**Covered linear stages: one wide, one narrow**

**Who and why**
- Machine builders, laboratories and small automation shops buy these from our catalogue.
- They want a fast, precise, servo-driven axis that bolts down ready to run, with its guides covered.

**Volume and cost**
- 200 pairs a year.
- Works cost: €2,600 wide, €1,900 narrow. Tooling: at most €15,000 in all.

**Performance (wide / narrow)**
- Travel: 500 / 300 mm
- Payload: 30 / 15 kg
- Top speed: 4 m/s
- Continuous net thrust: 80 / 115 N
- Repeatability: ±1 µm

**Room (wide / narrow)**
- Length: 870 / 600 mm
- Height: 90 mm
- Width of body: 200 / 135 mm; with everything that moves beside it: 330 / 260 mm
- Mass: 30 / 10 kg

**Fits to**
- Level machine tables with clearance holes on a 25 mm grid, for M6 screws from below.
- Existing fixtures. Wide: M6 holes at 25.4, 76.2 and 101.6 mm either side of the middle, in three rows 60 mm apart. Narrow: M5 at 46.5 and 72 mm, three rows 50.8 mm apart. In both, the outermost pair of the middle row are dowels, 5 and 4 mm.
- Our servo drives: 160 V bus, 5 V and 500 mA for sensors, one six-pole M12 power plug and one 17-pole M12 feedback plug.

**Use**
- Indoors, dry. Dust and dropped screws must stay out; no liquid rating.
- It need not hold position without power.
- A runaway at full force must not throw the carriage off its guides.
- Covers come off with payload and cables in place.

---

**What the brief demands of each axis**

Each stage must push 80 or 115 N net. Allowing 7 and 5 N for friction, the motors must give 87 and 120 N continuously. I plan on peaks of 300 and 240 N.

The hard case is a runaway: peak force from one end of the travel to the far bumpers. That is (300 − 7) N × 0.505 m = 148 J on the wide stage and (240 − 5) N × 0.305 m = 72 J on the narrow one, whatever the payload.

**1. Drive the carriage directly**

A ball screw of 20 mm lead would turn at 4 / 0.02 = 200 rev/s, or 12,000 rpm. That is far too fast for a thin screw 0.7 m long. A belt reaches the speed, but one with a stiffness of 1 N/µm stretches 80 µm under 80 N. A scale could correct that, though not while the carriage settles. A linear motor avoids both and needs no motor at the end.

**2. Two motors, because the bodies differ**

- **Wide:** an ironless coil in a magnet channel. It has no cogging and no pull on the guides. The channel lies on its side, 35 mm high. Standing up, its 53.5 mm would lift the plate to at least 98 mm, over the 90 mm limit.
- **Narrow:** an iron-core coil, 110 mm long, over one row of magnets. An ironless coil in proportion to the wide one would be 168 × 120 / 87 = 232 mm long. That takes the stage from 538 to about 660 mm, over 600. The price is a pull of about 1,200 N on the guides, an estimate still to be tested.

The magnets are one stock block, 35 × 18 × 5 mm, at 21 mm pitch: 68 in the wide stage and 22 in the narrow.

**3. Guides that take payload and pull**

Each carriage runs on two preloaded profile rails with four ball blocks.

- **Wide, size 15:** the payload's weight gives 294 / 4 = 74 N a block. With its centre 100 mm above the plate, full acceleration adds about 158 N (262 N × 152 mm / 126 mm / 2).
- **Narrow, size 12:** (1,200 + 147) / 4 = 337 N a block. Full acceleration adds about 180 N (201 N × 160 mm / 90 mm / 2), and the coil's place 12 mm off the middle another 80 N.

Blocks of these sizes are typically rated at about 11 and 3.7 kN dynamic, so they bear these loads; their life, with preload, is to be worked out from the supplier's figures. The rear rail lies against a milled shoulder; the front rail is set parallel to it.

**4. A cover the carriage reaches around**

A fixed cover spans the stage, with a slot along each side. The saddle runs below it, and two 3 mm webs rise through the slots to the carriage plate. A rubber lip on the cover closes each slot against a stainless side strip, and prows on the webs fold it down as they pass. The plate clears the cover by 1 mm.

**5. Length is the sum of the stopping parts**

Wide: 500 travel + 10 overrun + 188 saddle + 2 × 46 for bumpers and their backing = 790 mm. Narrow: 300 + 10 + 136 + 92 = 538 mm.

Switches trip 1 mm past the travel, and bumpers touch at 5 mm. Four bumpers on each wide block and two on each narrow one take about 37 J apiece. I estimate 15 mm of squash at 7 kN; 17 mm is free.

The wide end block stands on the rail seats, 34.5 mm below the bumpers' line. Its four M6 screws, 15 mm from the tipping edge, see 28 kN × 34.5 / 15 / 4 = 16.1 kN each on average; the inner ones take more, an estimated 18 kN. A class 12.9 screw is good for 19.5 kN. That leaves 8% on estimated forces, with shear not counted, so the joint isn't shown to hold; the softer stops asked for below must lower the pull. On the trough floor the lever would be 44.5 mm and the pull 20.8 kN, which is too much.

**6. Feedback on the carriage**

An optical head reads a steel tape beside the rear rail in 0.5 µm steps. Shims set its 0.8 mm ride height. Three Hall latches give the first commutation.

**7. Cables beside the body, chain on its side**

An upright chain loop would be 90 + 19 = 109 mm tall, so the chain lies on its side.

- Five thin leads leave the saddle in a printed guard, run through an arm, and end in a drop box under it.
- Two 6 mm cables, power and feedback, run through the chain, then a tube along the base, to two M12 sockets level with the stage's end.
- Sensors draw 150 + 75 + 20 + 22 = 267 mA of the 500 mA.

**8. Processes for 200 pairs a year**

- **Bases and covers:** extruded 6063, milled only where it matters. The wide base weighs about 6 kg; a solid bar would start at 13 kg. Whether four dies fit the tooling limit needs a quote; casting tools and moulds for the small parts would strain it.
- **Saddles, plates, end blocks, caps, arms and boxes:** milled 6061.
- **Magnet steel:** milled mild steel, nickel plated.
- **Strips, lids, limit targets:** laser cut; the strips are then bent.
- **Brackets behind the base:** sawn from bar and angle.
- **Lead guard:** printed in PA12.
- Arm, box, guard, clamps and all brackets but the coil's are the same on both stages, which doubles their batches.

**Bought parts**

Rails and blocks, coils, magnets, scales, read heads, switches, bumpers, lip seals, chain, connectors and screws.

**Order of assembly**

1. Press the track dowels into the base; set and tighten the rails.
2. Pin and screw the channel sections shut while empty, slide the magnets in singly, and screw the sections down. Build the narrow track and fit it.
3. Bond the scale. Slide on the ball blocks and lay the coil on plastic shims.
4. Lower the saddle with its sensors. Tighten the rear blocks against their pins, then the front blocks and the coil; draw the shims.
5. Fit lead guard, limit targets, end blocks, bumpers and carriage plate.
6. Fit sockets, duct, arm, box, chain and cables.
7. Slide in strips and cover; fit the caps.

**Service:** with one cap and the cover's four screws off, the cover slides out under the plate. Payload and cables stay on.

**Check against the brief**

- **Travel 500 / 300 mm:** met, with 5 mm more to the bumpers at each end.
- **Payload 30 / 15 kg:** met for a payload centred up to 100 mm above the plate; about 230 and 600 N on the worst block, against the 11 and 3.7 kN above.
- **4 m/s:** missed at full payload. Half the travel is 250 mm, so 4 m/s needs 32 m/s², and 293 N gives that to 9.2 kg, or about 5.7 kg of payload. The narrow stage manages about 2 kg. Fully loaded, both reach about 2 m/s. The coil's voltage at 4 m/s on the 160 V bus is to be tested. With 30 kg the wide motor would need 33.5 kg × 32 m/s² + 7 N = 1,079 N, 3.6 times its peak, so I ask the buyer: is 4 m/s wanted with light payloads only?
- **Thrust 80 / 115 N:** to be tested; the coils' ratings less estimated friction give just this.
- **±1 µm:** to be tested.
- **Length and height:** met, 790 / 538 and 80 mm; with the longer stops, the length is to be checked again.
- **Width:** met, 180 / 120 mm for the body, 293.5 / 233.5 mm over the chain clamps' screws.
- **Mass:** 25.3 / 9 kg estimated, without the longer stops; to be weighed with them.
- **Table, fixtures, drive:** met, except that the coils' voltage on the drive's bus is still open. The base's M6 threads lie on the 25 mm grid; its M5 holes for screws from above do not. Fixture threads are only 7.5 mm deep, four of the narrow plate's 7 mm, so that no screw reaches the cover.
- **Dust and dropped screws:** slots closed along their length; to be tested.
- **Runaway:** missed, and not only with a full, tall payload. With 30 kg centred 100 mm above the plate, the stop lifts each of two ball blocks with 25 kN × 125 mm / 126 mm / 2 = 12 kN, and an M4 rail screw holds only about 4 kN. On the narrow stage it is 12 kN × 125 mm / 90 mm / 2 = 8.3 kN, on smaller M3 screws. Low or light payloads are to be tested too, but only with new stops: 30 kg passes 4 kN once its centre is about 15 mm above the plate, and 5 kg at 100 mm still gives 28 kN × 5 / 8.5 × 125 mm / 126 mm / 2 = 8.2 kN. Two 6 mm dowels alone would see 28 kN / 2 / 28.3 mm² = 495 MPa in shear, so the screws' clamping friction must share the blow. Change the screws after a full runaway. Before release, much softer stops with a longer stroke must replace the bumpers that the model still has on both stages; each end can have half of the 80 and 62 mm of length still free, and whether that spares the rail screws must be checked.
- **No holding without power:** accepted; there is no brake, so level mounting only.
- **Covers off in place:** met, but it needs a stage's length free at one end.
- **Cost and tooling:** not costed; parts, hours and dies must be priced against the brief's three limits before release. Shared parts, extrusions, sawn brackets and printing serve them.

Other trade-offs:

- The wide rails' screws have 0.5 mm of room. Base holes take 0.15 and the rails' own holes 0.3, which the guide supplier must confirm.
- The cable tube's wall is only 2 mm, so its screws rely on toothed washers.

design.py (build123d, millimetres) builds the pieces and their assembly, and ends with product, the parts list, where each made piece names the folder of its shop programs. Its other words: bodies: what moves as one, the first standing still; joins: how the copies of a body hold; joints: a tree, each at 0 in the pose drawn; stops: copies that meet at the end of a range; loops: pins that close a linkage; cables: drawn only; order: each copy with the way it comes from, and how far; show: about six seconds of the product at work; stands: false if it is held, hung or bolted down; mounted: what a wall, door or bench holds; bends: pressed aside as the other moves; carries: the load of its use; yearly: how many are made in a year; spec: the ratings, loads, sizes and flows of such a product; drives: what moves each axis; tools: tool points with their payload; tolerances: datums, sizes and fits that matter, by piece. Part 1 of 3:

FILE: design.py
"""Two covered linear motor stages: a wide chassis with an ironless motor and a narrow one with an iron-core motor."""

import math
from collections import defaultdict
from dataclasses import dataclass

from build123d import *


# Metric screws: pitch, tap drill, clearance hole, counterbore, cap head, key
PITCH = {2.5: 0.45, 3: 0.5, 4: 0.7, 5: 0.8, 6: 1.0}
TAP_DRILL = {2.5: 2.05, 3: 2.5, 4: 3.3, 5: 4.2, 6: 5.0}
CLEAR = {2.5: 2.9, 3: 3.4, 4: 4.5, 5: 5.5, 6: 6.6}
BORE = {2.5: 5.0, 3: 6.0, 4: 7.6, 5: 9.5, 6: 11.0}
HEAD = {2.5: 4.5, 3: 5.5, 4: 7.0, 5: 8.5, 6: 10.0}
KEY = {2.5: 2.0, 3: 2.5, 4: 3.0, 5: 4.0, 6: 5.0}
SINK = 2.24  # ISO 10642 head, in screw diameters
DRILL_POINT = 140
LEAD_IN, REAM_STOCK, REAM_ROOM = 0.3, 0.2, 1.5


@dataclass(frozen=True)
class Guide:
    """A profile rail with its ball block, to catalogue sizes."""

    width: float
    height: float
    pitch: float
    screw: float
    screw_length: float
    bore: float
    bore_depth: float
    block_width: float
    block_length: float
    steel_length: float
    block_under: float
    block_top: float
    block_holes: float
    block_thread: float


GUIDE_15 = Guide(15, 15, 60, 4, 20, 7.5, 5.3, 34, 61.4, 39.4, 4.3, 28, 26, 5)
GUIDE_12 = Guide(12, 8, 25, 3, 10, 6, 4.5, 27, 45.4, 32.4, 3, 13, 20, 3.5)


@dataclass(frozen=True)
class Stage:
    """What differs between the two chassis. x runs along the stage from its middle, +y is the chain's side."""

    name: str
    place: tuple
    length: float
    width: float
    travel: float
    carriage_x: float
    plate_length: float
    plate_screws: tuple
    payload_columns: tuple
    payload_row: float
    payload_thread: float
    payload_dowel: float
    guide: Guide
    rail_y: float
    rail_length: float
    block_x: float
    saddle_length: float
    stop_screws: tuple
    stop_seat: float
    bumpers: int
    coil_length: float
    coil_screws: tuple
    lead_y: float
    hall_y: float
    links: int
    chain_foot_x: float
    mount_columns: tuple
    mount_row: float
    bolt_columns: tuple
    bolt_row: float

    def inside(self, inset):
        """The y that lies so far inside the chassis' side."""
        return self.width / 2 - inset

    def behind(self, distance):
        """The y that lies so far behind the chassis."""
        return self.width / 2 + distance


WIDE = Stage(
    name="Wide", place=(0, 0), length=790, width=180, travel=500, carriage_x=5.5,
    plate_length=226, plate_screws=(28.5, 85.5), payload_columns=(25.4, 76.2, 101.6), payload_row=60, payload_thread=6, payload_dowel=5,
    guide=GUIDE_15, rail_y=53.5, rail_length=734, block_x=63, saddle_length=188, stop_screws=(49, 66), stop_seat=42, bumpers=4,
    coil_length=168, coil_screws=((32, 26), (72, 26)), lead_y=26, hall_y=20.5,
    links=23, chain_foot_x=-12, mount_columns=(100, 225, 350), mount_row=75, bolt_columns=(50, 175, 300), bolt_row=66.5,
)
NARROW = Stage(
    name="Narrow", place=(23.5, -342), length=538, width=120, travel=300, carriage_x=-21,
    plate_length=165, plate_screws=(28.5, 55), payload_columns=(46.5, 72), payload_row=50.8, payload_thread=5, payload_dowel=4,
    guide=GUIDE_12, rail_y=36, rail_length=482, block_x=45, saddle_length=136, stop_screws=(5.5, 16.5), stop_seat=36, bumpers=2,
    coil_length=110, coil_screws=((40, -13), (40, 13)), lead_y=0, hall_y=5.5,
    links=17, chain_foot_x=-24, mount_columns=(75, 175), mount_row=50, bolt_columns=(230,), bolt_row=48,
)
STAGES = (NARROW, WIDE)

# Base: heights above the mounting face, insets from the chassis' side
WALL_TOP, BASE_EDGE = 35, 0.5
WALL, FLOOR_TOP, LANE_TOP, SEAT_TOP = 6, 10, 17, 20
SHOULDER_WIDTH, SHOULDER_HEIGHT, FOLLOWER_PLAY = 3, 1.5, 0.5
LANE_INSET, LANE_EDGE = 12, 17.5
GROOVE_INSET, GROOVE_WIDTH, GROOVE_DEPTH = 2.3, 1.2, 10
RAIL_THREAD = {4: 12, 3: 8}
RAIL_HOLE_ZONE = 0.15  # true position in the wide base; the rails are ordered with their holes within 0.3, and the screws have 0.5 of room
MOUNT_THREAD, MOUNT_DOWEL_X, MOUNT_DOWEL_DEPTH, BOLT_SEAT = 11, 150, 10, 11

# Cover, side strips and the lip seals between them
COVER_TOP, COVER, COVER_INSET = 69, 3, 23
COVER_LIP, COVER_LIP_DEPTH = 12, 7.5
COVER_SEAT = COVER_TOP - COVER_LIP_DEPTH
COVER_SCREW_END, COVER_SCREW_INSET, COVER_THREAD = 12, 29, 9
SLOPE, KNEE, STRIP_TOP, STRIP_INSET = 22, 36.5, 65.5, 2.4
STRIP, STRIP_BEND, STRIP_END = 1, 1, 2.3
SEAL_TOP, SEAL_LEG, SEAL_LIP = 68.5, (0.8, 6.5), (0.4, 7.9)
SEAL_SHUT, SEAL_FOLDS = 25, ((2, 78), (10, 58), (19, 25))  # the lip's droop, and how it folds at so far from the saddle's end

# End caps and end blocks: x from the stage's end
CAP_DEPTH, CAP_LIP, CAP_UNDER, CAP_EDGE, CAP_KNEE, CAP_SHOULDER, CAP_CORNER = 6.5, 11, 0.5, 1.5, 35, 8, 2.5
CAP_WALL, CAP_ROOF, CAP_SILL, CAP_PLAY = 2, 1.5, 3, 0.3
CAP_SCREW_X, CAP_SCREWS_UP, CAP_THREAD = 6, (8, 27.5), 6.5
BLOCK_FACE, BLOCK_BACK, BLOCK_TOP, BLOCK_ARM, BLOCK_LAND, BLOCK_ROOT, BLOCK_PLAY = 27, 16, 64, 35.5, 2, 6.5, 0.2
BLOCK_SCREW_X, SHOULDER_GAP, HORN_INSET, COVER_RAMP, RAMP_ANGLE = 21.5, 0.5, 21.5, 8, 30
BLOCK_DOWEL, BLOCK_DOWEL_X, BLOCK_DOWEL_DEPTH, BLOCK_DOWEL_LENGTH = 6, 15, 9, 16
BUMPER_D, BUMPER_LENGTH, BUMPER_STUD, BUMPER_Z, BUMPER_PITCH, BUMPER_ROOM = 16, 30, 10, 54.5, 23, 2

# Carriage plate
PLATE_TOP, PLATE_UNDER, PLATE_CORNER, PLATE_EDGE, PLATE_LAND, PLATE_SCREW_INSET = 80, 70, 8, 0.5, 44, 12
SKIRT_UNDER, SKIRT_RELIEF, BUTTON_BORE, BUTTON_BORE_DEPTH = 66.5, 68.5, 8.5, 3.5
SKIRT, SEAT_CORNER, SEAT_PLAY = 6.5, 3.5, 0.2
PAYLOAD_DEPTH, PAYLOAD_DRILL = 7.5, 9

# Saddle
SADDLE_UNDER, SADDLE_TOP, SADDLE_INSET = 48, 58, 16.5
WEB_INSET, WEB_PAST_SCREW, WEB_WINDOW, WINDOW_SILL = 19.5, 6.5, 48, 66
FLANGE_UNDER, FLANGE_TOP, FLANGE_INSET = 66.5, 73, 7
PROW, PROW_UNDER, PROW_TOP, STRIKER, STRIKER_TOP, STRIKER_INSET = 15, 60, 69.5, 5, 63, 36.5
TRENCH_FLOOR, SLOT_WIDTH, SLOT_LENGTH, SLOT_CORNER = 54, 17, 14, 3.5
FRONT_SLOT_INSET, REAR_NOTCH_INSET, HALL_SLOT = 29, 20.5, (13, 7)
RISER_LENGTH, RISER_SCREW_X, RISER_FLOOR, RISER_LIP, DATUM_PROUD = 32, 10, 5, (1.7, 2), 5

# Motors
POLE_PITCH, MAGNET_LENGTH, MAGNET_WIDTH, MAGNET_THICK = 21, 18, 35, 5
POCKET_DEPTH, POCKET_PLAY, POCKET_CORNER, TRACK_COVER = 0.5, 0.2, 3.1, 0.2
SECTION_POLES, SECTION_PLAY, AIR_GAP, CHANNEL_GAP = 17, 0.2, 0.8, 9
YOKE_PLATE, YOKE_BACK, YOKE_SPINE, YOKE_EDGE = 8, -35.5, 14, 18
YOKE_MOUNTS, YOKE_CLAMPS, YOKE_DOWEL_X, YOKE_PIN_X, YOKE_BORE_DEPTH = (45, 145), (-15, 95), 168, 70, 7.5
TRACK_POLES, TRACK_WIDTH, TRACK_THICK, TRACK_ROW, TRACK_SCREW_PITCH, TRACK_DOWEL_X = 22, 53, 5, 22, 105, 168
DOWEL, DOWEL_PRESS, DOWEL_FIT, DOWEL_SLIP = 4, 0.02, 0.05, 0.2
BAR_WIDTH, BAR_HEIGHT, BLADE_EDGE, CORE_WIDTH, COIL_THREAD = 14, 20, -20.5, 40, 11
HALL_BOARD, HALL_SEAT_TOP, HALL_SCREW_X, HALL_SCREW_Y, HALL_SOCKET_Y, BOARD = (24, 29), 25, 8, 2.5, 10.5, 1.6
YOKE_HALF = YOKE_PLATE + MAGNET_THICK + CHANNEL_GAP / 2
YOKE_ROW = YOKE_BACK + YOKE_SPINE / 2
SECTION = SECTION_POLES * POLE_PITCH
BLADE_Z = FLOOR_TOP + YOKE_HALF
BAR_TOP = BLADE_Z + BAR_HEIGHT / 2
TRACK_SEAT = FLOOR_TOP + TRACK_THICK - POCKET_DEPTH
CORE_UNDER = TRACK_SEAT + MAGNET_THICK + TRACK_COVER + AIR_GAP
COIL_X = -HALL_BOARD[0] / 2  # coil and Hall board together are centred under the saddle

# Encoder and limit switches
SCALE_WIDTH, SCALE_THICK, SCALE_OVER, RIDE_HEIGHT, SCALE_CLAMP = 6, 0.2, 58, 0.8, (12, 10, 1.5)
SENSOR_TOP, SENSOR_WIDTH, SENSOR_SCREW_X, SENSOR_THREAD, HEAD_LENGTH, SHIM = 35, 10, 13, 5.5, 34, 0.5
SWITCH_LENGTH, SWITCH_X, SWITCH_UNDER, SWITCH_SPOT = 18, 10, 20.2, 14
BRACKET_LENGTH, BRACKET_FOOT, BRACKET_INSET, POST_WIDTH, POST_GAP, POST_SCREW_X = 40, 4, 28, 8, 18, 16
BRACKET_NOTCH, BRACKET_SLOT = (15, 11), 4.4
TARGET, TARGET_SLOT, TARGET_SCREWS, TARGET_THREAD, TRIP = (56, 10, 2), (32, 51), (36.5, 46.5), 5.5, 1

# Chain arm and drop box: y from the chassis' rear side
ARM_WIDTH, ARM_LENGTH, ARM_SCREW_X, CLAMP_Y, BOX_SCREW_Y = 38, 88, 13.5, 12, 64
ARM_SIDE_HOLE, BOX_SIDE_HOLES = (41, 73.5), ((44, 57), (62, 48))
TONGUE, TONGUE_WIDTH, TONGUE_NECK, TONGUE_ROOT = 19, 47, 5, 4.2
DUCT_WIDTH, DUCT_ROOF, DUCT_END, DUCT_CORNER, DUCT_INSET = 19, 74.5, 72, 4.5, 22
CLAMP_WIDTH, CLAMP_UNDER, CLAMP_PLAY, LEAD_SQUEEZE = 10, 60, 0.2, 0.3
BOX_NEAR, BOX_UNDER, BOX_WALL, BOX_FLOOR, BOX_SILL, BOX_ROOF, BOX_CORNER, LID = 31, 8, 3, 8, 6, 7, 5.5, 2
LID_SCREWS_Y, BOX_THREAD, PAD_THREAD = (40, 79), 5, 10
GROMMET_X, GROMMET, GROMMET_RIM = 7.5, (17, 10), 1
INTERFACE, INTERFACE_AT, INTERFACE_HOLES, STANDOFF = (36, 25), (55, 42.5), ((-14, -8.5), (7, -8.5)), 15
SOCKETS_UP, SOCKET_OUT, SOCKET_RISE = {"hall": -13.5, "head": -2.5, "right": 7.5, "left": 14.5}, -3.5, 1.6
COUPLER, COUPLER_AT, COUPLER_SCREW, BOX_EARTH = (22, 13, 23), (57, 21.5), 6, (78, 52)
BOX_LEFT, BOX_RIGHT = -ARM_WIDTH / 2, ARM_WIDTH / 2 - LID

# Cable chain
LINK_PITCH, LINK_HEIGHT, LINK_WIDTH, CHAIN_Z, CHAIN_NEAR, CHAIN_SPAN, CHAIN_HEAD_X = 20, 19, 48, 32, 13.5, 90, -32
CHEEK, CHEEK_TAIL, INNER_BAR, OUTER_BAR, BAR_THICK, EYE_HOLE = 2, 6.5, 11, 8, 1.8, 3
PIN_D, EYE_DEPTH, LINK_PLAY, LINK_RANGE, STOP_GAPS, STOP_HEIGHT = 6, 1.5, 0.15, (-2, 31), (2.7, 0.2), 2.7
END_PLATE, END_SCREW_X, END_SCREW_Z = 2.5, 18, 14
GRIP, GRIP_SQUEEZE = (10, 38, 7), 0.3
FOOT_PLATE, FOOT_ENDS, FOOT_SCREWS, REAR_SCREW_Z, REAR_THREAD = 4, (11, 61), (35, 52), 13, 9
PAD_Y = CHAIN_NEAR + CHAIN_SPAN - LINK_HEIGHT / 2

# Cable duct and socket bracket, behind the base
TUBE, TUBE_WALL, TUBE_Z, TUBE_START, TUBE_GAP, TUBE_SCREW_END, TUBE_ACCESS = (20, 30), 2, 18, 75, 2, 32, 8.5
ANGLE, ANGLE_LEGS, ANGLE_HEIGHT, ANGLE_Z, ANGLE_SETBACK, ANGLE_SCREWS = 4, (60, 25), 44, 23, 15, (12, 50)
EARTH_X, LUG, WASHER = 36, 0.8, 0.5
PLUG_Y, PLUG_Z, PLUG_HOLE, PLUG_THREAD, PLUG_NUT, PLUG_BOOT = 15.5, 11, 12.2, 8, 3, 12

# Cables
LEAD, CABLE, CABLES_Z, CABLE_PITCH, EARTH_WIRE = 2.5, 6, 28.5, 8, 2
LEAD_X = {"left": -6.95, "right": -4.45, "head": -1.95, "motor": 3.05, "hall": 8.05}
SLOT_INSET, CLIP, CLIP_X = 18.3, (8, 8, 4), 34
GUARD_WALL, GUARD_BACK, GUARD_PLAY, GUARD_ENDS, GUARD_EAR, GUARD_SCREW = 0.8, 1.2, 0.1, (7, 31), (10, 8, 2.2), (-14.4, 31)
LEAD_BEND, LEAD_LOW, LEAD_HIGH = 3 * LEAD, TRENCH_FLOOR + LEAD / 2, DUCT_ROOF - GUARD_PLAY - GUARD_WALL - LEAD / 2

BELOW = (Align.CENTER, Align.CENTER, Align.MAX)
ABOVE = (Align.CENTER, Align.CENTER, Align.MIN)
SIN, COS, TAN = (f(math.radians(SLOPE)) for f in (math.sin, math.cos, math.tan))
RAMP = math.tan(math.radians(RAMP_ANGLE))


# ---------------------------------------------------------------- features that many pieces have


def both(*values):
    return sorted({way * v for v in values for way in (-1, 1)})


def row(count, pitch):
    return [(k - (count - 1) / 2) * pitch for k in range(count)]


def grid(xs, ys):
    return [(x, y) for y in ys for x in xs]


def mirrored(half):
    return half + [(-u, *rest) for u, *rest in reversed(half)]


def outline(corners):
    """A face through corners (u, v, radius)."""
    with BuildSketch() as face:
        Polygon(*[c[:2] for c in corners], align=None)
        for u, v, radius in corners:
            if radius:
                fillet(face.vertices().sort_by_distance((u, v, 0))[0], radius)
    return face.sketch


def level(z):
    return Plane.XY.offset(z)


def under(z):
    """Places a hole that is drilled upward from height z."""
    return lambda points: [Location((x, y, z), (180, 0, 0)) for x, y in points]


def on(z, points):
    return [(x, y, z) for x, y in points]


def facing(point, normal):
    return Plane(origin=point, z_dir=normal).location


def drilled(d, depth):
    Cylinder(d / 2, depth, align=BELOW, mode=Mode.SUBTRACT)


def pointed(d, depth):
    """A blind hole that ends in the drill's point."""
    drilled(d, depth)
    with Locations((0, 0, -depth)):
        Cone(0, d / 2, d / 2 / math.tan(math.radians(DRILL_POINT / 2)), align=BELOW, mode=Mode.SUBTRACT)


def countersunk(d):
    Cone(0, d / 2, d / 2, align=BELOW, mode=Mode.SUBTRACT)


def drill_depth(size, thread):
    return thread + 2 * PITCH[size]


def tapped(size, thread):
    """A blind tapped hole."""
    drilled(size, thread)
    pointed(TAP_DRILL[size], drill_depth(size, thread))


def counterbored(size, bore_depth, depth, bore=None):
    drilled(bore or BORE[size], bore_depth)
    drilled(CLEAR[size], depth)


def sunk_head(size):
    return size + 0.4


# ---------------------------------------------------------------- places that several pieces share


def trough(s):
    return s.rail_y - s.guide.width / 2 - SHOULDER_WIDTH


def rail_holes(s):
    return row(int(s.rail_length / s.guide.pitch), s.guide.pitch)


def track_screws(s):
    if s is WIDE:
        return [(x + middle, YOKE_ROW) for middle in both(SECTION / 2) for x in both(*YOKE_MOUNTS)]
    return grid(row(5, TRACK_SCREW_PITCH), both(TRACK_ROW))


def track_dowels(s):
    if s is WIDE:
        return [(x + middle, YOKE_ROW) for middle in both(SECTION / 2) for x in both(YOKE_DOWEL_X)]
    return grid(both(TRACK_DOWEL_X), [TRACK_ROW])


def track_thread(s):
    return 5 if s is WIDE else 3


def block_level(s):
    """The wide end block bridges the trough and stands on the rail seats, where the base is thick; the narrow one stands in the trough."""
    return SEAT_TOP if s is WIDE else FLOOR_TOP


def block_foot(s):
    """Half the width of the end block's foot."""
    return s.inside(LANE_EDGE) if s is WIDE else trough(s) - BLOCK_PLAY


def shoulder_end(s):
    """The wide base's shoulders end short of its end blocks."""
    return s.length / 2 - BLOCK_FACE - SHOULDER_GAP


def end_block_screws(s):
    return grid(both(s.length / 2 - BLOCK_SCREW_X), both(*s.stop_screws))


def block_dowel_row(s):
    """Behind the gap between the two screws of each side."""
    return both(sum(s.stop_screws) / 2)


def end_block_dowels(s):
    return grid(both(s.length / 2 - BLOCK_DOWEL_X), block_dowel_row(s))


def bumper_places(s):
    """y and z on an end block."""
    return grid(row(s.bumpers, BUMPER_PITCH), [BUMPER_Z])


def bumper_room(s):
    """Half the width of the recess in which the bumpers bulge and the inner screws' heads stand."""
    return max(s.bumpers * BUMPER_PITCH / 2 + BUMPER_ROOM, s.stop_screws[0] + HEAD[6] / 2 + SLOT_CORNER)


def head_slots(s):
    """The y of the end block's screws that stand outside the recess, each in a slot of its own."""
    return [y for y in both(*s.stop_screws) if abs(y) > bumper_room(s)]


def target_edge(s):
    return s.travel / 2 + TRIP + SWITCH_SPOT


def target_screws(s):
    return grid(both(*[target_edge(s) + x for x in TARGET_SCREWS]), [-s.inside(LANE_INSET)])


def mount_holes(s):
    return grid(both(*s.mount_columns), both(s.mount_row))


def mount_dowels(s):
    return grid(both(MOUNT_DOWEL_X), [s.mount_row])


def bolt_holes(s):
    """For M5 cap screws from above, with cover and strips slid out."""
    return grid(both(*s.bolt_columns), both(s.bolt_row))


def bolt_level(s):
    return SEAT_TOP if s is WIDE else LANE_TOP


def socket_x(s):
    return s.length / 2 - ANGLE_SETBACK


def tube_ends(s):
    return s.chain_foot_x + TUBE_START, socket_x(s) - ANGLE_LEGS[0] - TUBE_GAP


def tube_screws(s):
    return tube_ends(s)[0] + TUBE_SCREW_END, tube_ends(s)[1] - TUBE_SCREW_END


def rear_holes(s):
    xs = [s.chain_foot_x + x for x in FOOT_SCREWS] + [*tube_screws(s)] + [socket_x(s) - x for x in (*ANGLE_SCREWS, EARTH_X)]
    return [(x, s.behind(0), REAR_SCREW_Z) for x in xs]


def cover_screws(s):
    return grid(both(s.length / 2 - COVER_SCREW_END), both(s.inside(COVER_SCREW_INSET)))


def slope_y(s, z, inset=0.0):
    """The y at height z of a sloped face that leaves the knee so far inside the chassis' side."""
    return s.inside(inset) - (z - KNEE) * TAN


def side_screws(s, deep=0.0):
    """Point and outward normal of each screw through an end cap's lips, so deep under the lip's face."""
    return [((CAP_SCREW_X, side * (s.inside(0) - up * SIN - deep * COS), KNEE + up * COS - deep * SIN), (0, side * COS, SIN))
            for side in (-1, 1) for up in CAP_SCREWS_UP]


def plate_screws(s):
    return grid(both(*s.plate_screws), both(s.inside(PLATE_SCREW_INSET)))


def arm_screws(s):
    return grid(both(ARM_SCREW_X), [s.inside(PLATE_SCREW_INSET)])


def payload_dowels(s):
    return grid(both(s.payload_columns[-1]), [0])


def payload_holes(s):
    return [p for p in grid(both(*s.payload_columns), both(0, s.payload_row)) if p not in payload_dowels(s)]


def web_end(s):
    return s.plate_screws[-1] + WEB_PAST_SCREW


def block_places(s):
    return grid(both(s.block_x), both(s.rail_y))


def block_holes(guide):
    return grid(both(guide.block_holes / 2), both(guide.block_holes / 2))


def riser_holes():
    return grid(both(RISER_SCREW_X), [0])


def saddle_screws(s):
    """The screws that hold the saddle on the ball blocks, or on their risers."""
    return [(x + u, y + v) for x, y in block_places(s) for u, v in (block_holes(s.guide) if s is WIDE else riser_holes())]


def datum_pins(s):
    """They set the saddle to the rear rail: beside its ball blocks, or in their risers."""
    return grid(both(s.block_x), [s.rail_y - (s.guide.block_width + DOWEL) / 2 if s is WIDE else s.rail_y])


def guard_screw(s):
    return GUARD_SCREW[0], s.inside(GUARD_SCREW[1])


def coil_screws(s):
    return [(COIL_X + u, y) for x, y in s.coil_screws for u in both(x)]


def post_screws(s):
    return grid(both(POST_SCREW_X), both(s.inside(BRACKET_INSET - POST_WIDTH / 2)))


def hall_place(s):
    return COIL_X + (s.coil_length + HALL_BOARD[0]) / 2, s.hall_y


def hall_screws(s):
    x, y = hall_place(s)
    return [(x + u, y + HALL_SCREW_Y) for u in both(HALL_SCREW_X)]


def lead_slots(s):
    """Middle, length and width of the slots by which the leads come up through the saddle."""
    x, y = hall_place(s)
    return [((0, -s.inside(FRONT_SLOT_INSET)), SLOT_WIDTH, SLOT_LENGTH),
            ((0, s.lead_y + LEAD), SLOT_WIDTH, SLOT_LENGTH),
            ((x - LEAD, y + HALL_SOCKET_Y), *HALL_SLOT)]


def lid_screws():
    return grid(LID_SCREWS_Y, (BOX_UNDER + BOX_SILL / 2, FLANGE_UNDER - BOX_ROOF / 2))


def standoff_places():
    return [(INTERFACE_AT[0] + u, INTERFACE_AT[1] + v) for u, v in INTERFACE_HOLES]


def coupler_screws():
    return [(COUPLER_AT[0] + u, COUPLER_AT[1]) for u in both(COUPLER_SCREW)]


# ---------------------------------------------------------------- chassis


def base_section(s, stock=0.0):
    """The extrusion's section; stock lies on the faces that are milled."""
    shoulder = trough(s) + SHOULDER_WIDTH + stock
    return mirrored([
        (s.inside(BASE_EDGE + stock), -stock), (s.inside(0), BASE_EDGE), (s.inside(0), WALL_TOP - BASE_EDGE), (s.inside(BASE_EDGE), WALL_TOP),
        (s.inside(WALL), WALL_TOP), (s.inside(WALL), LANE_TOP + stock), (s.inside(LANE_EDGE), LANE_TOP + stock),
        (s.inside(LANE_EDGE), SEAT_TOP + stock), (shoulder, SEAT_TOP + stock), (shoulder, SEAT_TOP + SHOULDER_HEIGHT),
        (trough(s), SEAT_TOP + SHOULDER_HEIGHT), (trough(s), FLOOR_TOP + stock)])


def make_base(s):
    length = s.length - 2 * CAP_DEPTH
    with BuildPart() as base:
        with BuildSketch(Plane.YZ):
            Polygon(*base_section(s), align=None)
        extrude(amount=length / 2, both=True)
        with Locations((0, -trough(s) - SHOULDER_WIDTH, SEAT_TOP)):  # the front rail stands free of its shoulder
            Box(length, 2 * FOLLOWER_PLAY, SHOULDER_HEIGHT, align=ABOVE, mode=Mode.SUBTRACT)
        if s is WIDE:
            with Locations(on(SEAT_TOP, grid(both(shoulder_end(s) + BLOCK_FACE / 2), [0]))):  # flat seats for the end blocks
                Box(BLOCK_FACE, 2 * block_foot(s), SHOULDER_HEIGHT, align=ABOVE, mode=Mode.SUBTRACT)
        with Locations(on(WALL_TOP, grid([0], both(s.inside(GROOVE_INSET + GROOVE_WIDTH / 2))))):  # slits that hold the strips upright
            Box(length, GROOVE_WIDTH, GROOVE_DEPTH, align=BELOW, mode=Mode.SUBTRACT)
        with Locations(on(SEAT_TOP, grid(rail_holes(s), both(s.rail_y)))):
            tapped(s.guide.screw, RAIL_THREAD[s.guide.screw])
        with Locations(on(FLOOR_TOP, track_screws(s))):
            drilled(track_thread(s), FLOOR_TOP)
        for dowel, top, points in ((DOWEL, FLOOR_TOP, track_dowels(s)), (BLOCK_DOWEL, block_level(s), end_block_dowels(s))):
            with Locations(on(top, points)):
                drilled(dowel - DOWEL_PRESS, top)
                countersunk(dowel + 2 * LEAD_IN)
        with Locations(on(bolt_level(s), bolt_holes(s))):
            counterbored(5, bolt_level(s) - BOLT_SEAT, bolt_level(s))
        with Locations(on(block_level(s), end_block_screws(s))):
            drilled(6, block_level(s))
        with Locations(on(LANE_TOP, target_screws(s))):
            tapped(3, TARGET_THREAD)
        with Locations(under(0)(mount_holes(s))):
            tapped(6, MOUNT_THREAD)
        with Locations(under(0)(mount_dowels(s))):  # 6 H7
            drilled(6, MOUNT_DOWEL_DEPTH)
            pointed(6 - REAM_STOCK, MOUNT_DOWEL_DEPTH + REAM_ROOM)
            countersunk(6 + 2 * LEAD_IN)
        with Locations([facing(p, (0, 1, 0)) for p in rear_holes(s)]):
            tapped(4, REAR_THREAD)
    return base.part


def cover_section(s):
    edge = s.inside(COVER_INSET)
    return mirrored([(edge - COVER_LIP, COVER_TOP - COVER), (edge - COVER_LIP, COVER_SEAT), (edge, COVER_SEAT),
                     (edge, COVER_TOP - BASE_EDGE), (edge - BASE_EDGE, COVER_TOP)])


def make_cover(s):
    """Stands on its two lips, and slides out under the carriage plate once a cap is off."""
    with BuildPart() as cover:
        with BuildSketch(Plane.YZ):
            Polygon(*cover_section(s), align=None)
        extrude(amount=s.length / 2 - CAP_DEPTH, both=True)
        with Locations(on(COVER_TOP, cover_screws(s))):
            drilled(CLEAR[4], COVER_LIP_DEPTH)
            countersunk(SINK * 4)
    return cover.part


def make_side_strip(s):
    """The rear strip; the front one is the same, turned about z."""
    foot, top = WALL_TOP - GROOVE_DEPTH, slope_y(s, STRIP_TOP, STRIP_INSET)
    inner_knee = KNEE - STRIP * math.tan(math.radians(SLOPE / 2))
    section = outline([(s.inside(STRIP_INSET), foot, 0), (s.inside(STRIP_INSET), KNEE, STRIP_BEND + STRIP), (top, STRIP_TOP, 0),
                       (top - STRIP * COS, STRIP_TOP - STRIP * SIN, 0), (s.inside(STRIP_INSET + STRIP), inner_knee, STRIP_BEND),
                       (s.inside(STRIP_INSET + STRIP), foot, 0)])
    with BuildPart() as strip:
        extrude(Plane.YZ * section, amount=s.length / 2 - STRIP_END, both=True)
        with Locations([facing((x, y, z), n) for (_, y, z), n in side_screws(s)[2:] for x in both(s.length / 2 - CAP_SCREW_X)]):
            drilled(CLEAR[4], STRIP_INSET + 2 * STRIP)
    return strip.part


def seal_section(s, side, x, droop):
    root, (thick, reach), sin, cos = s.inside(COVER_INSET - SEAL_LEG[0]), SEAL_LIP, math.sin(math.radians(droop)), math.cos(math.radians(droop))
    tip = (root + reach * cos, SEAL_TOP - reach * sin)
    corners = [(root - SEAL_LEG[0] / 2, SEAL_TOP), (root, SEAL_TOP), tip, (tip[0] - thick * sin, tip[1] - thick * cos), (root - SEAL_LEG[0] / 2, SEAL_TOP - thick)]
    return Face(Wire.make_polygon([(x, side * y, z) for y, z in corners]))


def seal_length(s):
    return s.length - 2 * (CAP_LIP + CAP_PLAY)


def make_lip_seal(s, side):
    """Closes the slot from the cover's edge to the strip."""
    half = seal_length(s) / 2
    folds = sorted((s.carriage_x + way * (s.saddle_length / 2 + x), droop) for way in (-1, 1) for x, droop in SEAL_FOLDS)
    with BuildPart() as seal:
        loft([seal_section(s, side, x, droop) for x, droop in [(-half, SEAL_SHUT), *folds, (half, SEAL_SHUT)]], ruled=True)
        with Locations((0, side * s.inside(COVER_INSET - SEAL_LEG[0] / 2), SEAL_TOP)):
            Box(2 * half, *SEAL_LEG, align=BELOW)
    return seal.part


def end_block_outline(s):
    inset, foot, top = STRIP_INSET + STRIP / COS, block_foot(s), BLOCK_TOP
    tip = slope_y(s, BLOCK_ARM + BLOCK_LAND, inset)
    return mirrored([(foot, block_level(s), 0.5), (foot, BLOCK_ARM, BLOCK_ROOT), (tip, BLOCK_ARM, 0), (tip, BLOCK_ARM + BLOCK_LAND, 0),
                     (slope_y(s, top, inset), top, 0)])


def make_end_block(s):
    """The left block: x runs inward from the stage's end. It carries cover, strips, cap and bumpers"""
    section = outline(end_block_outline(s))
    with BuildPart() as block:
        extrude(Plane.YZ.offset(CAP_WALL) * section, amount=BLOCK_FACE - CAP_WALL, dir=(1, 0, 0))
        with Locations((BLOCK_FACE / 2, 0, COVER_SEAT)):
            Box(BLOCK_FACE, 2 * s.inside(HORN_INSET), COVER_LIP_DEPTH, align=ABOVE, mode=Mode.SUBTRACT)
        with BuildSketch(Plane.XZ):  # a ramp lifts the cover onto its seat as it slides in
            Polygon((BLOCK_BACK, BLOCK_TOP), (BLOCK_BACK, COVER_SEAT), (BLOCK_FACE - COVER_RAMP, COVER_SEAT),
                    (BLOCK_FACE, COVER_SEAT - COVER_RAMP * RAMP), (BLOCK_FACE, BLOCK_TOP), align=None)
        extrude(amount=s.width / 2, both=True, mode=Mode.SUBTRACT)
        with BuildSketch(Plane.YZ.offset(BLOCK_BACK)):  # recess for the bumpers and the screws' heads
            with Locations((0, s.stop_seat)):
                RectangleRounded(2 * bumper_room(s), BLOCK_TOP, SLOT_CORNER, align=(Align.CENTER, Align.MIN))
        extrude(amount=BLOCK_FACE, mode=Mode.SUBTRACT)
        if head_slots(s):
            with BuildSketch(level(s.stop_seat)):  # the ramp stays between these slots and the recess
                with Locations(grid([BLOCK_FACE], head_slots(s))):
                    SlotCenterToCenter(2 * (BLOCK_FACE - BLOCK_SCREW_X), BORE[6])
            extrude(amount=BLOCK_TOP - s.stop_seat, mode=Mode.SUBTRACT)
        with Locations(on(s.stop_seat, grid([BLOCK_SCREW_X], both(*s.stop_screws)))):
            drilled(CLEAR[6], s.stop_seat - block_level(s))
        with Locations(under(block_level(s))(grid([BLOCK_DOWEL_X], block_dowel_row(s)))):
            drilled(BLOCK_DOWEL + DOWEL_FIT, BLOCK_DOWEL_DEPTH)
            pointed(BLOCK_DOWEL - REAM_STOCK, BLOCK_DOWEL_DEPTH + REAM_ROOM)
            countersunk(BLOCK_DOWEL + 2 * LEAD_IN)
        with Locations(on(COVER_SEAT, grid([COVER_SCREW_END], both(s.inside(COVER_SCREW_INSET))))):
            tapped(4, COVER_THREAD)
        with Locations([facing(*screw) for screw in side_screws(s, STRIP_INSET * COS + STRIP)]):
            tapped(4, CAP_THREAD)
        with Locations([facing((BLOCK_BACK, *p), (1, 0, 0)) for p in bumper_places(s)]):
            drilled(5, BLOCK_BACK - CAP_WALL)
    return block.part


def cap_outline(s):
    return mirrored([(s.inside(0), CAP_UNDER, CAP_CORNER), (s.inside(0), KNEE, CAP_KNEE), (slope_y(s, COVER_TOP), COVER_TOP, CAP_SHOULDER)])


def cap_pocket(s):
    roof = COVER_TOP - CAP_ROOF
    return mirrored([(s.inside(STRIP_INSET), CAP_UNDER + CAP_SILL, CAP_CORNER), (s.inside(STRIP_INSET), KNEE, CAP_CORNER),
                     (slope_y(s, roof, STRIP_INSET), roof, CAP_CORNER)])


def make_end_cap(s):
    """The left cap: a shell over the end block, with two lips that clamp the strips."""
    outside, pocket = outline(cap_outline(s)), outline(cap_pocket(s))
    with BuildPart() as cap:
        extrude(Plane.YZ * outside, amount=CAP_LIP, dir=(1, 0, 0))
        fillet(cap.faces().sort_by(Axis.X)[0].edges(), CAP_EDGE)
        extrude(Plane.YZ.offset(CAP_WALL) * pocket, amount=CAP_LIP, dir=(1, 0, 0), mode=Mode.SUBTRACT)
        with BuildSketch(Plane.YZ.offset(CAP_DEPTH)):  # the rim stops at the ends of base and cover
            Rectangle(s.width + 2, 2 * (WALL_TOP + CAP_PLAY))
            with Locations((0, COVER_TOP)):
                Rectangle(2 * s.inside(COVER_INSET - CAP_PLAY), 2 * COVER)
        extrude(amount=CAP_LIP, mode=Mode.SUBTRACT)
        with Locations([facing(*screw) for screw in side_screws(s)]):
            drilled(CLEAR[4], 2 * STRIP_INSET)
    return cap.part


def make_bumper():
    with BuildPart() as bumper:
        Cylinder(BUMPER_D / 2, BUMPER_LENGTH, align=ABOVE)
        fillet(bumper.edges().sort_by(Axis.Z)[-1], 3)
        Cylinder(5 / 2, BUMPER_STUD, align=BELOW)
    return bumper.part


# ---------------------------------------------------------------- guides


def rail_section(guide, play=0.0):
    side, h, race = guide.width / 2 + play, guide.height, guide.width / 10
    return mirrored([(side, 0), (side, 0.45 * h + play), (side - race, 0.55 * h + play), (side - race, 0.7 * h - play),
                     (side, 0.8 * h - play), (side, h - 0.5 + play), (side - 0.5, h + play)])


def make_rail(s):
    guide = s.guide
    with BuildPart() as rail:
        with BuildSketch(Plane.YZ):
            Polygon(*rail_section(guide), align=None)
        extrude(amount=s.rail_length / 2, both=True)
        chamfer(rail.edges().filter_by(Axis.X, reverse=True), LEAD_IN)
        with Locations(on(guide.height, grid(rail_holes(s), [0]))):
            counterbored(guide.screw, guide.bore_depth, guide.height, guide.bore)
    return rail.part


def make_ball_block(guide):
    height = guide.block_top - guide.block_under
    with BuildPart() as block:
        with Locations((0, 0, guide.block_under)):
            Box(guide.steel_length, guide.block_width, height, align=ABOVE)
            chamfer(block.edges().filter_by(Axis.X), 0.5)
            Box(guide.block_length, guide.block_width - 1.5, height - 1, align=ABOVE)  # return caps with their wipers
        with BuildSketch(Plane.YZ):
            Polygon(*rail_section(guide, 0.06), align=None)
        extrude(amount=guide.block_length, both=True, mode=Mode.SUBTRACT)
        with Locations(on(guide.block_top, block_holes(guide))):
            tapped(guide.screw, guide.block_thread)
    return block.part


RISER_HEIGHT = SADDLE_UNDER - SEAT_TOP - GUIDE_12.block_top


def riser_outline():
    end, near, far = RISER_LENGTH / 2, -GUIDE_12.block_width / 2 - RISER_LIP[0], GUIDE_12.block_width / 2
    return mirrored([(end, near, 0.5), (end, far, 0.5)])


def make_riser():
    """Brings a size 12 block up to the saddle; its lip lies against the block's datum side"""
    shape = outline(riser_outline())
    with BuildPart() as riser:
        extrude(level(-RISER_LIP[1]) * shape, amount=RISER_HEIGHT + RISER_LIP[1], dir=(0, 0, 1))
        Box(RISER_LENGTH, GUIDE_12.block_width, RISER_LIP[1], align=BELOW, mode=Mode.SUBTRACT)
        with Locations(on(RISER_HEIGHT, block_holes(GUIDE_12))):
            counterbored(3, RISER_HEIGHT - RISER_FLOOR, RISER_HEIGHT)
        with Locations(on(RISER_HEIGHT, riser_holes())):
            drilled(4, RISER_HEIGHT)
        with Locations((0, 0, RISER_HEIGHT)):
            drilled(DOWEL + DOWEL_FIT, RISER_HEIGHT)
            countersunk(DOWEL + 2 * LEAD_IN)
    return riser.part


# ---------------------------------------------------------------- motors


POCKET = (MAGNET_LENGTH + POCKET_PLAY, MAGNET_WIDTH + 2 * POCKET_CORNER)
YOKE_POCKET = POCKET[1] + 2 * YOKE_EDGE - MAGNET_WIDTH


def make_magnet():
    """Its upper face is the north pole."""
    with BuildPart() as magnet:
        Box(MAGNET_LENGTH, MAGNET_WIDTH, MAGNET_THICK, align=ABOVE)
    return magnet.part


def yoke_pins():
    """Each half holds one dowel, and takes the other half's."""
    return (YOKE_PIN_X, DOWEL - DOWEL_PRESS), (-YOKE_PIN_X, DOWEL + DOWEL_FIT)


def make_yoke_half():
    """Half of a magnet channel section. Turned over, its counterbores face the other half's tapped holes"""
    ribs = YOKE_PLATE + POCKET_DEPTH
    with BuildPart() as yoke:
        with BuildSketch(Plane.YZ):
            Polygon((YOKE_BACK, 0), (YOKE_EDGE, 0), (YOKE_EDGE, ribs), (YOKE_BACK + YOKE_SPINE, ribs),
                    (YOKE_BACK + YOKE_SPINE, YOKE_HALF), (YOKE_BACK, YOKE_HALF), align=None)
        extrude(amount=(SECTION - SECTION_PLAY) / 2, both=True)
        with BuildSketch(level(YOKE_PLATE)):  # the magnets slide into these pockets from the channel's open side
            with Locations((0, YOKE_EDGE - MAGNET_WIDTH / 2)), GridLocations(POLE_PITCH, 0, SECTION_POLES, 1):
                RectangleRounded(POCKET[0], YOKE_POCKET, POCKET_CORNER)
        extrude(amount=POCKET_DEPTH, mode=Mode.SUBTRACT)
        for x, d in yoke_pins():
            with Locations((x, YOKE_ROW, YOKE_HALF)):
                drilled(d, YOKE_HALF)
                countersunk(DOWEL + 2 * LEAD_IN)
        with Locations(under(0)(grid((*both(*YOKE_MOUNTS), *YOKE_CLAMPS), [YOKE_ROW]))):
            counterbored(5, YOKE_BORE_DEPTH, YOKE_HALF)
        with Locations(under(0)([(-x, YOKE_ROW) for x in YOKE_CLAMPS])):
            drilled(5, YOKE_HALF)
        with Locations(under(0)(grid(both(YOKE_DOWEL_X), [YOKE_ROW]))):
            drilled(DOWEL + DOWEL_SLIP, YOKE_HALF)
            countersunk(DOWEL + DOWEL_SLIP + 2 * LEAD_IN)
    return yoke.part


def make_track_plate():
    """Back iron of the narrow stage's magnets"""
    with BuildPart() as plate:
        with BuildSketch():
            RectangleRounded(TRACK_POLES * POLE_PITCH, TRACK_WIDTH, 2)
        extrude(amount=TRACK_THICK)
        with BuildSketch(level(TRACK_THICK)):  # a pocket for each magnet
            with GridLocations(POLE_PITCH, 0, TRACK_POLES, 1):
                RectangleRounded(*POCKET, POCKET_CORNER)
        extrude(amount=-POCKET_DEPTH, mode=Mode.SUBTRACT)
        with Locations(on(TRACK_THICK, track_screws(NARROW))):
            drilled(CLEAR[3], TRACK_THICK)
        with Locations(on(TRACK_THICK, track_dowels(NARROW))):
            drilled(DOWEL + DOWEL_SLIP, TRACK_THICK)
    return plate.part


TRACK_FOIL = ((TRACK_POLES - 1) * POLE_PITCH + MAGNET_LENGTH, MAGNET_WIDTH, 1)


def make_track_cover():
    """Stainless foil over the narrow stage's magnets: it keeps chips of them from the coil, and wipes clean"""
    with BuildPart() as foil:
        with BuildSketch():
            RectangleRounded(*TRACK_FOIL)
        extrude(amount=TRACK_COVER)
    return foil.part


def coil_top(s):
    return BAR_TOP if s is WIDE else SADDLE_UNDER


def coil_under(s):
    return BAR_TOP - BAR_HEIGHT if s is WIDE else CORE_UNDER


def make_coil(s):
    """The potted coil unit with a seat for the Hall board: a blade on a bar (wide), or a laminated core (narrow)"""
    y, width, low = s.lead_y, BAR_WIDTH if s is WIDE else CORE_WIDTH, coil_under(s)
    hall_x, hall_y = hall_place(s)
    with BuildPart() as coil:
        with Locations((COIL_X, y, low)):
            Box(s.coil_length, width, coil_top(s) - low, align=ABOVE)
        chamfer(coil.edges().filter_by(Axis.X).group_by(Axis.Z)[-1], 1)
        if s is WIDE:
            with BuildSketch(level(BLADE_Z)):
                with Locations((COIL_X, (BLADE_EDGE + y) / 2)):
                    RectangleRounded(s.coil_length, y - BLADE_EDGE, 5)
            extrude(amount=CHANNEL_GAP / 2 - AIR_GAP, both=True)
        with Locations((hall_x, hall_y + (HALL_SCREW_Y + HALL_SOCKET_Y) / 2 - 1, low)):
            Box(HALL_BOARD[0], BAR_WIDTH, HALL_SEAT_TOP - low, align=ABOVE)
        with Locations(on(coil_top(s), coil_screws(s))):
            tapped(4, COIL_THREAD)
        with Locations(on(HALL_SEAT_TOP, hall_screws(s))):
            drilled(2.5, HALL_SEAT_TOP - low)
    return coil.part


BRACKET_ROW = [x for x, _ in WIDE.coil_screws]
BRACKET_PITCH = BRACKET_ROW[1] - BRACKET_ROW[0]
BRACKET_BAR = (BRACKET_PITCH + BAR_WIDTH, BAR_WIDTH - 2, SADDLE_UNDER - BAR_TOP)


def make_coil_bracket():
    """Two of these hang the ironless coil in the middle of its gap, with the motor lead between them"""
    with BuildPart() as bracket:
        with BuildSketch():
            RectangleRounded(*BRACKET_BAR[:2], 1)
            with GridLocations(BRACKET_PITCH, 0, 2, 1):
                Circle(CLEAR[4] / 2, mode=Mode.SUBTRACT)
        extrude(amount=BRACKET_BAR[2])
    return bracket.part


def make_hall_board():
    with BuildPart() as board:
        with BuildSketch():
            Rectangle(*HALL_BOARD)
            with Locations(grid(both(HALL_SCREW_X), [HALL_SCREW_Y])):
                Circle(2.7 / 2, mode=Mode.SUBTRACT)
        extrude(amount=BOARD)
    return board.part


# ---------------------------------------------------------------- carriage


def make_saddle(s):
    """Rides under the cover; its two webs reach up past the lip seals to the carriage plate"""
    thick, side, half = SADDLE_TOP - SADDLE_UNDER, s.inside(SADDLE_INSET), s.saddle_length / 2
    with BuildPart() as saddle:
        with Locations((0, 0, SADDLE_UNDER)):
            Box(s.saddle_length, 2 * side, thick, align=ABOVE)
        with Locations(on(SADDLE_TOP, grid(both(half - STRIKER / 2), [0]))):  # ribs that meet the bumpers' whole faces
            Box(STRIKER, 2 * s.inside(STRIKER_INSET), STRIKER_TOP - SADDLE_TOP, align=ABOVE)
        with BuildSketch(Plane.YZ):
            Polygon((s.inside(WEB_INSET), SADDLE_TOP), (side, SADDLE_TOP), (side, FLANGE_UNDER), (s.inside(FLANGE_INSET), FLANGE_UNDER),
                    (s.inside(FLANGE_INSET), FLANGE_TOP), (s.inside(WEB_INSET), FLANGE_TOP), align=None)
            mirror(about=Plane.YZ)
        extrude(amount=half + PROW, both=True)
        with BuildSketch(Plane.XZ):  # each web ends in a prow that folds the lip down
            Polygon(*mirrored([(half, SADDLE_UNDER), (half, PROW_UNDER), (half + PROW, PROW_UNDER + PROW * RAMP), (half + PROW, PROW_TOP),
                               (web_end(s), PROW_TOP), (web_end(s), FLANGE_TOP)]), align=None)
        extrude(amount=s.width / 2, both=True, mode=Mode.INTERSECT)
        with Locations((0, side, WINDOW_SILL)):  # window in the rear web for the arm
            Box(WEB_WINDOW, 2 * SADDLE_INSET, FLANGE_TOP - WINDOW_SILL, align=ABOVE, mode=Mode.SUBTRACT)
        with BuildSketch(level(TRENCH_FLOOR)):  # trench for the leads, on through the rear web
            with Locations((0, -s.inside(FRONT_SLOT_INSET) - SLOT_LENGTH / 2)):
                RectangleRounded(DUCT_WIDTH, s.width, SLOT_CORNER, align=(Align.CENTER, Align.MIN))
        extrude(amount=WINDOW_SILL - TRENCH_FLOOR, mode=Mode.SUBTRACT)
        with BuildSketch(level(SADDLE_UNDER)):
            for middle, length, width in lead_slots(s):
                with Locations(middle):
                    RectangleRounded(length, width, min(SLOT_CORNER, width / 2 - 0.2))
            with Locations((0, s.inside(REAR_NOTCH_INSET))):
                RectangleRounded(SLOT_WIDTH, SLOT_LENGTH, SLOT_CORNER, align=(Align.CENTER, Align.MIN))
        extrude(amount=thick, mode=Mode.SUBTRACT)
        with Locations(on(SADDLE_TOP, saddle_screws(s) + coil_screws(s))):
            counterbored(4, sunk_head(4), thick)
        with Locations(on(SADDLE_TOP, post_screws(s))):
            counterbored(3, sunk_head(3), thick)
        with Locations(on(SADDLE_TOP, [guard_screw(s)])):
            drilled(3, thick)
        with Locations(under(SADDLE_UNDER)(datum_pins(s))):
            drilled(DOWEL - DOWEL_PRESS, thick)
            countersunk(DOWEL + 2 * LEAD_IN)
        with Locations(on(FLANGE_TOP, plate_screws(s))):
            drilled(4, FLANGE_TOP - FLANGE_UNDER)
    return saddle.part


def flange_seats(s):
    """The two y of each seat in the plate. The rear one's inner wall lies against its web, and sets the plate to the travel."""
    return (s.inside(WEB_INSET), s.inside(SKIRT)), (-s.inside(SKIRT), -s.inside(WEB_INSET + SEAT_PLAY))

def make_carriage_plate(s):
    thick = PLATE_TOP - PLATE_UNDER
    with BuildPart() as plate:
        with BuildSketch(level(SKIRT_UNDER)):
            RectangleRounded(s.plate_length, s.width, PLATE_CORNER)
        extrude(amount=PLATE_TOP - SKIRT_UNDER)
        chamfer(plate.faces().sort_by(Axis.Z)[-1].edges(), PLATE_EDGE)
        with Locations((0, 0, SKIRT_UNDER)):  # a skirt stays along each side, relieved between its two lands
            Box(s.plate_length, 2 * s.inside(SKIRT), PLATE_UNDER - SKIRT_UNDER, align=ABOVE, mode=Mode.SUBTRACT)
            Box(s.plate_length - 2 * PLATE_LAND, s.width, SKIRT_RELIEF - SKIRT_UNDER, align=ABOVE, mode=Mode.SUBTRACT)
        with BuildSketch(level(SKIRT_UNDER)):  # seats for the saddle's flanges, and the way in for the arm
            for y0, y1 in flange_seats(s):
                with Locations((0, y0)):
                    RectangleRounded(2 * (web_end(s) + SEAT_CORNER), y1 - y0, SEAT_CORNER, align=(Align.CENTER, Align.MIN))
            with Locations((0, s.behind(0))):
                Rectangle(WEB_WINDOW, 2 * PLATE_SCREW_INSET)
        extrude(amount=FLANGE_TOP - SKIRT_UNDER, mode=Mode.SUBTRACT)
        with BuildSketch(level(PLATE_UNDER)):  # duct for the leads
            with Locations((0, s.inside(DUCT_INSET))):
                RectangleRounded(DUCT_WIDTH, 2 * DUCT_INSET, SEAT_CORNER, align=(Align.CENTER, Align.MIN))
        extrude(amount=DUCT_ROOF - PLATE_UNDER, mode=Mode.SUBTRACT)
        with Locations(on(PLATE_TOP, plate_screws(s) + arm_screws(s))):
            drilled(CLEAR[4], thick)
            if s is WIDE:
                countersunk(SINK * 4)
            else:
                drilled(BUTTON_BORE, BUTTON_BORE_DEPTH)
        with Locations(on(PLATE_TOP, payload_holes(s))):  # blind, so that no screw or dowel reaches the cover
            drilled(s.payload_thread, PAYLOAD_DEPTH)
            drilled(TAP_DRILL[s.payload_thread], PAYLOAD_DRILL)
        with Locations(on(PLATE_TOP, payload_dowels(s))):  # H7
            drilled(s.payload_dowel, PAYLOAD_DEPTH)
            drilled(s.payload_dowel - REAM_STOCK, PAYLOAD_DRILL)
            countersunk(s.payload_dowel + 2 * LEAD_IN)
    return plate.part


# ---------------------------------------------------------------- encoder and limit switches


def make_scale(s):
    with BuildPart() as tape:
        Box(s.travel + 2 * SCALE_OVER, SCALE_WIDTH, SCALE_THICK, align=ABOVE)
    return tape.part


def make_scale_clamp():
    with BuildPart() as clamp:
        Box(*SCALE_CLAMP, align=ABOVE)
        Box(SCALE_CLAMP[0], SCALE_WIDTH + 0.2, SCALE_THICK, align=ABOVE, mode=Mode.SUBTRACT)
    return clamp.part


def make_read_head():
    with BuildPart() as head:
        Box(HEAD_LENGTH, SENSOR_WIDTH, SENSOR_TOP - SHIM - LANE_TOP - SCALE_THICK - RIDE_HEIGHT, align=BELOW)
        fillet(head.edges().filter_by(Axis.Z), 1.5)
        with Locations(grid(both(SENSOR_SCREW_X), [0])):
            tapped(3, SENSOR_THREAD)
    return head.part


def make_shim():
    """DIN 988, chosen from 0.1 to 0.9 to set the read head's ride height"""
    with BuildPart() as shim:
        Cylinder(6 / 2, SHIM, align=ABOVE)
        Hole(3.1 / 2)
    return shim.part


def make_limit_switch():
    with BuildPart() as switch:
        Box(SWITCH_LENGTH, SENSOR_WIDTH, SENSOR_TOP - SWITCH_UNDER, align=BELOW)
        fillet(switch.edges().filter_by(Axis.Z), 1)
        with Locations((SENSOR_SCREW_X - SWITCH_X, 0)):
            tapped(3, SENSOR_THREAD)
    return switch.part


POST_Y = LANE_INSET - BRACKET_INSET + POST_WIDTH / 2
POST_TOP = SADDLE_UNDER - SENSOR_TOP


def sensor_bracket_outline():
    end, back, notch = BRACKET_LENGTH / 2, POST_Y - POST_WIDTH / 2, SENSOR_WIDTH / 2 - BRACKET_NOTCH[1]
    return mirrored([(end, back, 1), (end, SENSOR_WIDTH / 2, 1), (BRACKET_NOTCH[0] / 2, SENSOR_WIDTH / 2, 1), (BRACKET_NOTCH[0] / 2, notch, SLOT_CORNER)])


def make_sensor_bracket():
    """Carries the read head, or both limit switches, over a lane of the base"""
    shape = outline(sensor_bracket_outline())
    with BuildPart() as bracket:
        extrude(shape, amount=POST_TOP, dir=(0, 0, 1))
        with BuildSketch(level(BRACKET_FOOT)):
            with Locations((0, POST_Y + POST_WIDTH / 2)):
                Rectangle(BRACKET_LENGTH, BRACKET_INSET, align=(Align.CENTER, Align.MIN))
            with Locations((0, POST_Y)):
                Rectangle(POST_GAP, POST_WIDTH)
        extrude(amount=POST_TOP, mode=Mode.SUBTRACT)
        with BuildSketch():
            with Locations(grid(both(SENSOR_SCREW_X), [0])):
                SlotOverall(BRACKET_SLOT, CLEAR[3], rotation=90)
        extrude(amount=BRACKET_FOOT, mode=Mode.SUBTRACT)
        with Locations(on(POST_TOP, grid(both(POST_SCREW_X), [POST_Y]))):
            drilled(3, POST_TOP)
    return bracket.part


def make_limit_target():
    """The switch trips at the edge at x = 0"""
    with BuildPart() as target:
        with BuildSketch():
            RectangleRounded(*TARGET[:2], 1, align=(Align.MIN, Align.CENTER))
            with Locations((sum(TARGET_SLOT) / 2, 0)):
                SlotOverall(TARGET_SLOT[1] - TARGET_SLOT[0], CLEAR[3], mode=Mode.SUBTRACT)
        extrude(amount=TARGET[2])
    return target.part


def make_lead_clip():
    with BuildPart() as clip:
        Box(*CLIP, align=ABOVE)
        Box(CLIP[0], LEAD + 0.2, LEAD + 0.2, align=ABOVE, mode=Mode.SUBTRACT)
    return clip.part


def guard_section(side, past=0.0):
    """The leads' way from the trench up through the slot and out under the plate, so far to each side of their middle."""
    far, near, floor = -GUARD_ENDS[1] - past, past - GUARD_ENDS[0], TRENCH_FLOOR - past
    return outline([(far, floor, 0), (side - SLOT_INSET, floor, 0), (side - SLOT_INSET, LEAD_HIGH - side, LEAD_BEND - side), (near, LEAD_HIGH - side, 0),
                    (near, LEAD_HIGH + side, 0), (-side - SLOT_INSET, LEAD_HIGH + side, LEAD_BEND + side),
                    (-side - SLOT_INSET, LEAD_LOW + side, LEAD_BEND - side), (far, LEAD_LOW + side, 0)])


def make_lead_guard():
    """Encloses the five leads between cover and strip. They are laid in from its open side, which the rear web then closes"""
    hull, way, half = guard_section(LEAD / 2 + GUARD_WALL), guard_section(LEAD / 2, 1), DUCT_WIDTH / 2 - GUARD_PLAY
    with BuildPart() as guard:
        extrude(Plane.YZ * hull, amount=half, both=True)
        with Locations((-half, -GUARD_ENDS[1], LEAD_LOW)):  # a rib that holds the leads down in the trench
            Box(2 * half, GUARD_EAR[1] / 2, SADDLE_TOP + GUARD_EAR[2] - LEAD_LOW, align=Align.MIN)
        with Locations((GUARD_SCREW[0] + GUARD_BACK / 2, -GUARD_SCREW[1], SADDLE_TOP)):
            Box(GUARD_EAR[0] + GUARD_BACK, *GUARD_EAR[1:], align=ABOVE)
        extrude(Plane.YZ.offset(GUARD_BACK - half) * way, amount=DUCT_WIDTH, dir=(1, 0, 0), mode=Mode.SUBTRACT)
        with Locations((GUARD_SCREW[0], -GUARD_SCREW[1], SADDLE_TOP + GUARD_EAR[2])):
            drilled(CLEAR[3], GUARD_EAR[2])
            countersunk(SINK * 3)
    return guard.part


# ---------------------------------------------------------------- chain arm and drop box


def arm_outline():
    """The tongue under the carriage plate is wider than the arm, to bear a hand's weight at its screws."""
    return mirrored([(TONGUE_WIDTH / 2, -TONGUE, 1), (TONGUE_WIDTH / 2, -TONGUE_NECK, 0), (ARM_WIDTH / 2, -TONGUE_NECK, TONGUE_ROOT), (ARM_WIDTH / 2, ARM_LENGTH, 0)])


def make_chain_arm():
    shape = outline(arm_outline())
    with BuildPart() as arm:
        extrude(level(FLANGE_UNDER) * shape, amount=PLATE_TOP - FLANGE_UNDER, dir=(0, 0, 1))
        with Locations((0, -TONGUE / 2, FLANGE_TOP)):
            Box(TONGUE_WIDTH, TONGUE, PLATE_TOP - FLANGE_TOP, align=ABOVE, mode=Mode.SUBTRACT)
        with BuildSketch(level(FLANGE_UNDER)):  # duct for the leads
            with Locations((0, DUCT_END)):
                RectangleRounded(DUCT_WIDTH, ARM_LENGTH + TONGUE, DUCT_CORNER, align=(Align.CENTER, Align.MAX))
        extrude(amount=DUCT_ROOF - FLANGE_UNDER, mode=Mode.SUBTRACT)
        with Locations(on(FLANGE_TOP, grid(both(ARM_SCREW_X), [-PLATE_SCREW_INSET]))):
            drilled(4, FLANGE_TOP - FLANGE_UNDER)
        with Locations(on(PLATE_TOP, grid(both(ARM_SCREW_X), (CLAMP_Y, BOX_SCREW_Y)))):
            drilled(CLEAR[3], PLATE_TOP - FLANGE_UNDER)
            countersunk(SINK * 3)
        with Locations(facing((BOX_LEFT, *ARM_SIDE_HOLE), (-1, 0, 0))):
            tapped(3, BOX_THREAD)
    return arm.part


def make_lead_clamp():
    """Presses the five leads against the roof of the arm's duct"""
    with BuildPart() as clamp:
        with Locations((0, 0, CLAMP_UNDER)):
            Box(ARM_WIDTH, CLAMP_WIDTH, FLANGE_UNDER - CLAMP_UNDER, align=ABOVE)
            Box(DUCT_WIDTH - 2 * CLAMP_PLAY, CLAMP_WIDTH, DUCT_ROOF - LEAD + LEAD_SQUEEZE - CLAMP_UNDER, align=ABOVE)
        with Locations(on(FLANGE_UNDER, grid(both(ARM_SCREW_X), [0]))):
            drilled(3, FLANGE_UNDER - CLAMP_UNDER)
    return clamp.part


BOX_ROOM = (BOX_NEAR + BOX_WALL, BOX_UNDER + BOX_SILL, ARM_LENGTH - BOX_WALL, FLANGE_UNDER - BOX_ROOF)
BOX_INSIDE = BOX_LEFT + BOX_FLOOR
END_X = CHAIN_HEAD_X + END_SCREW_X
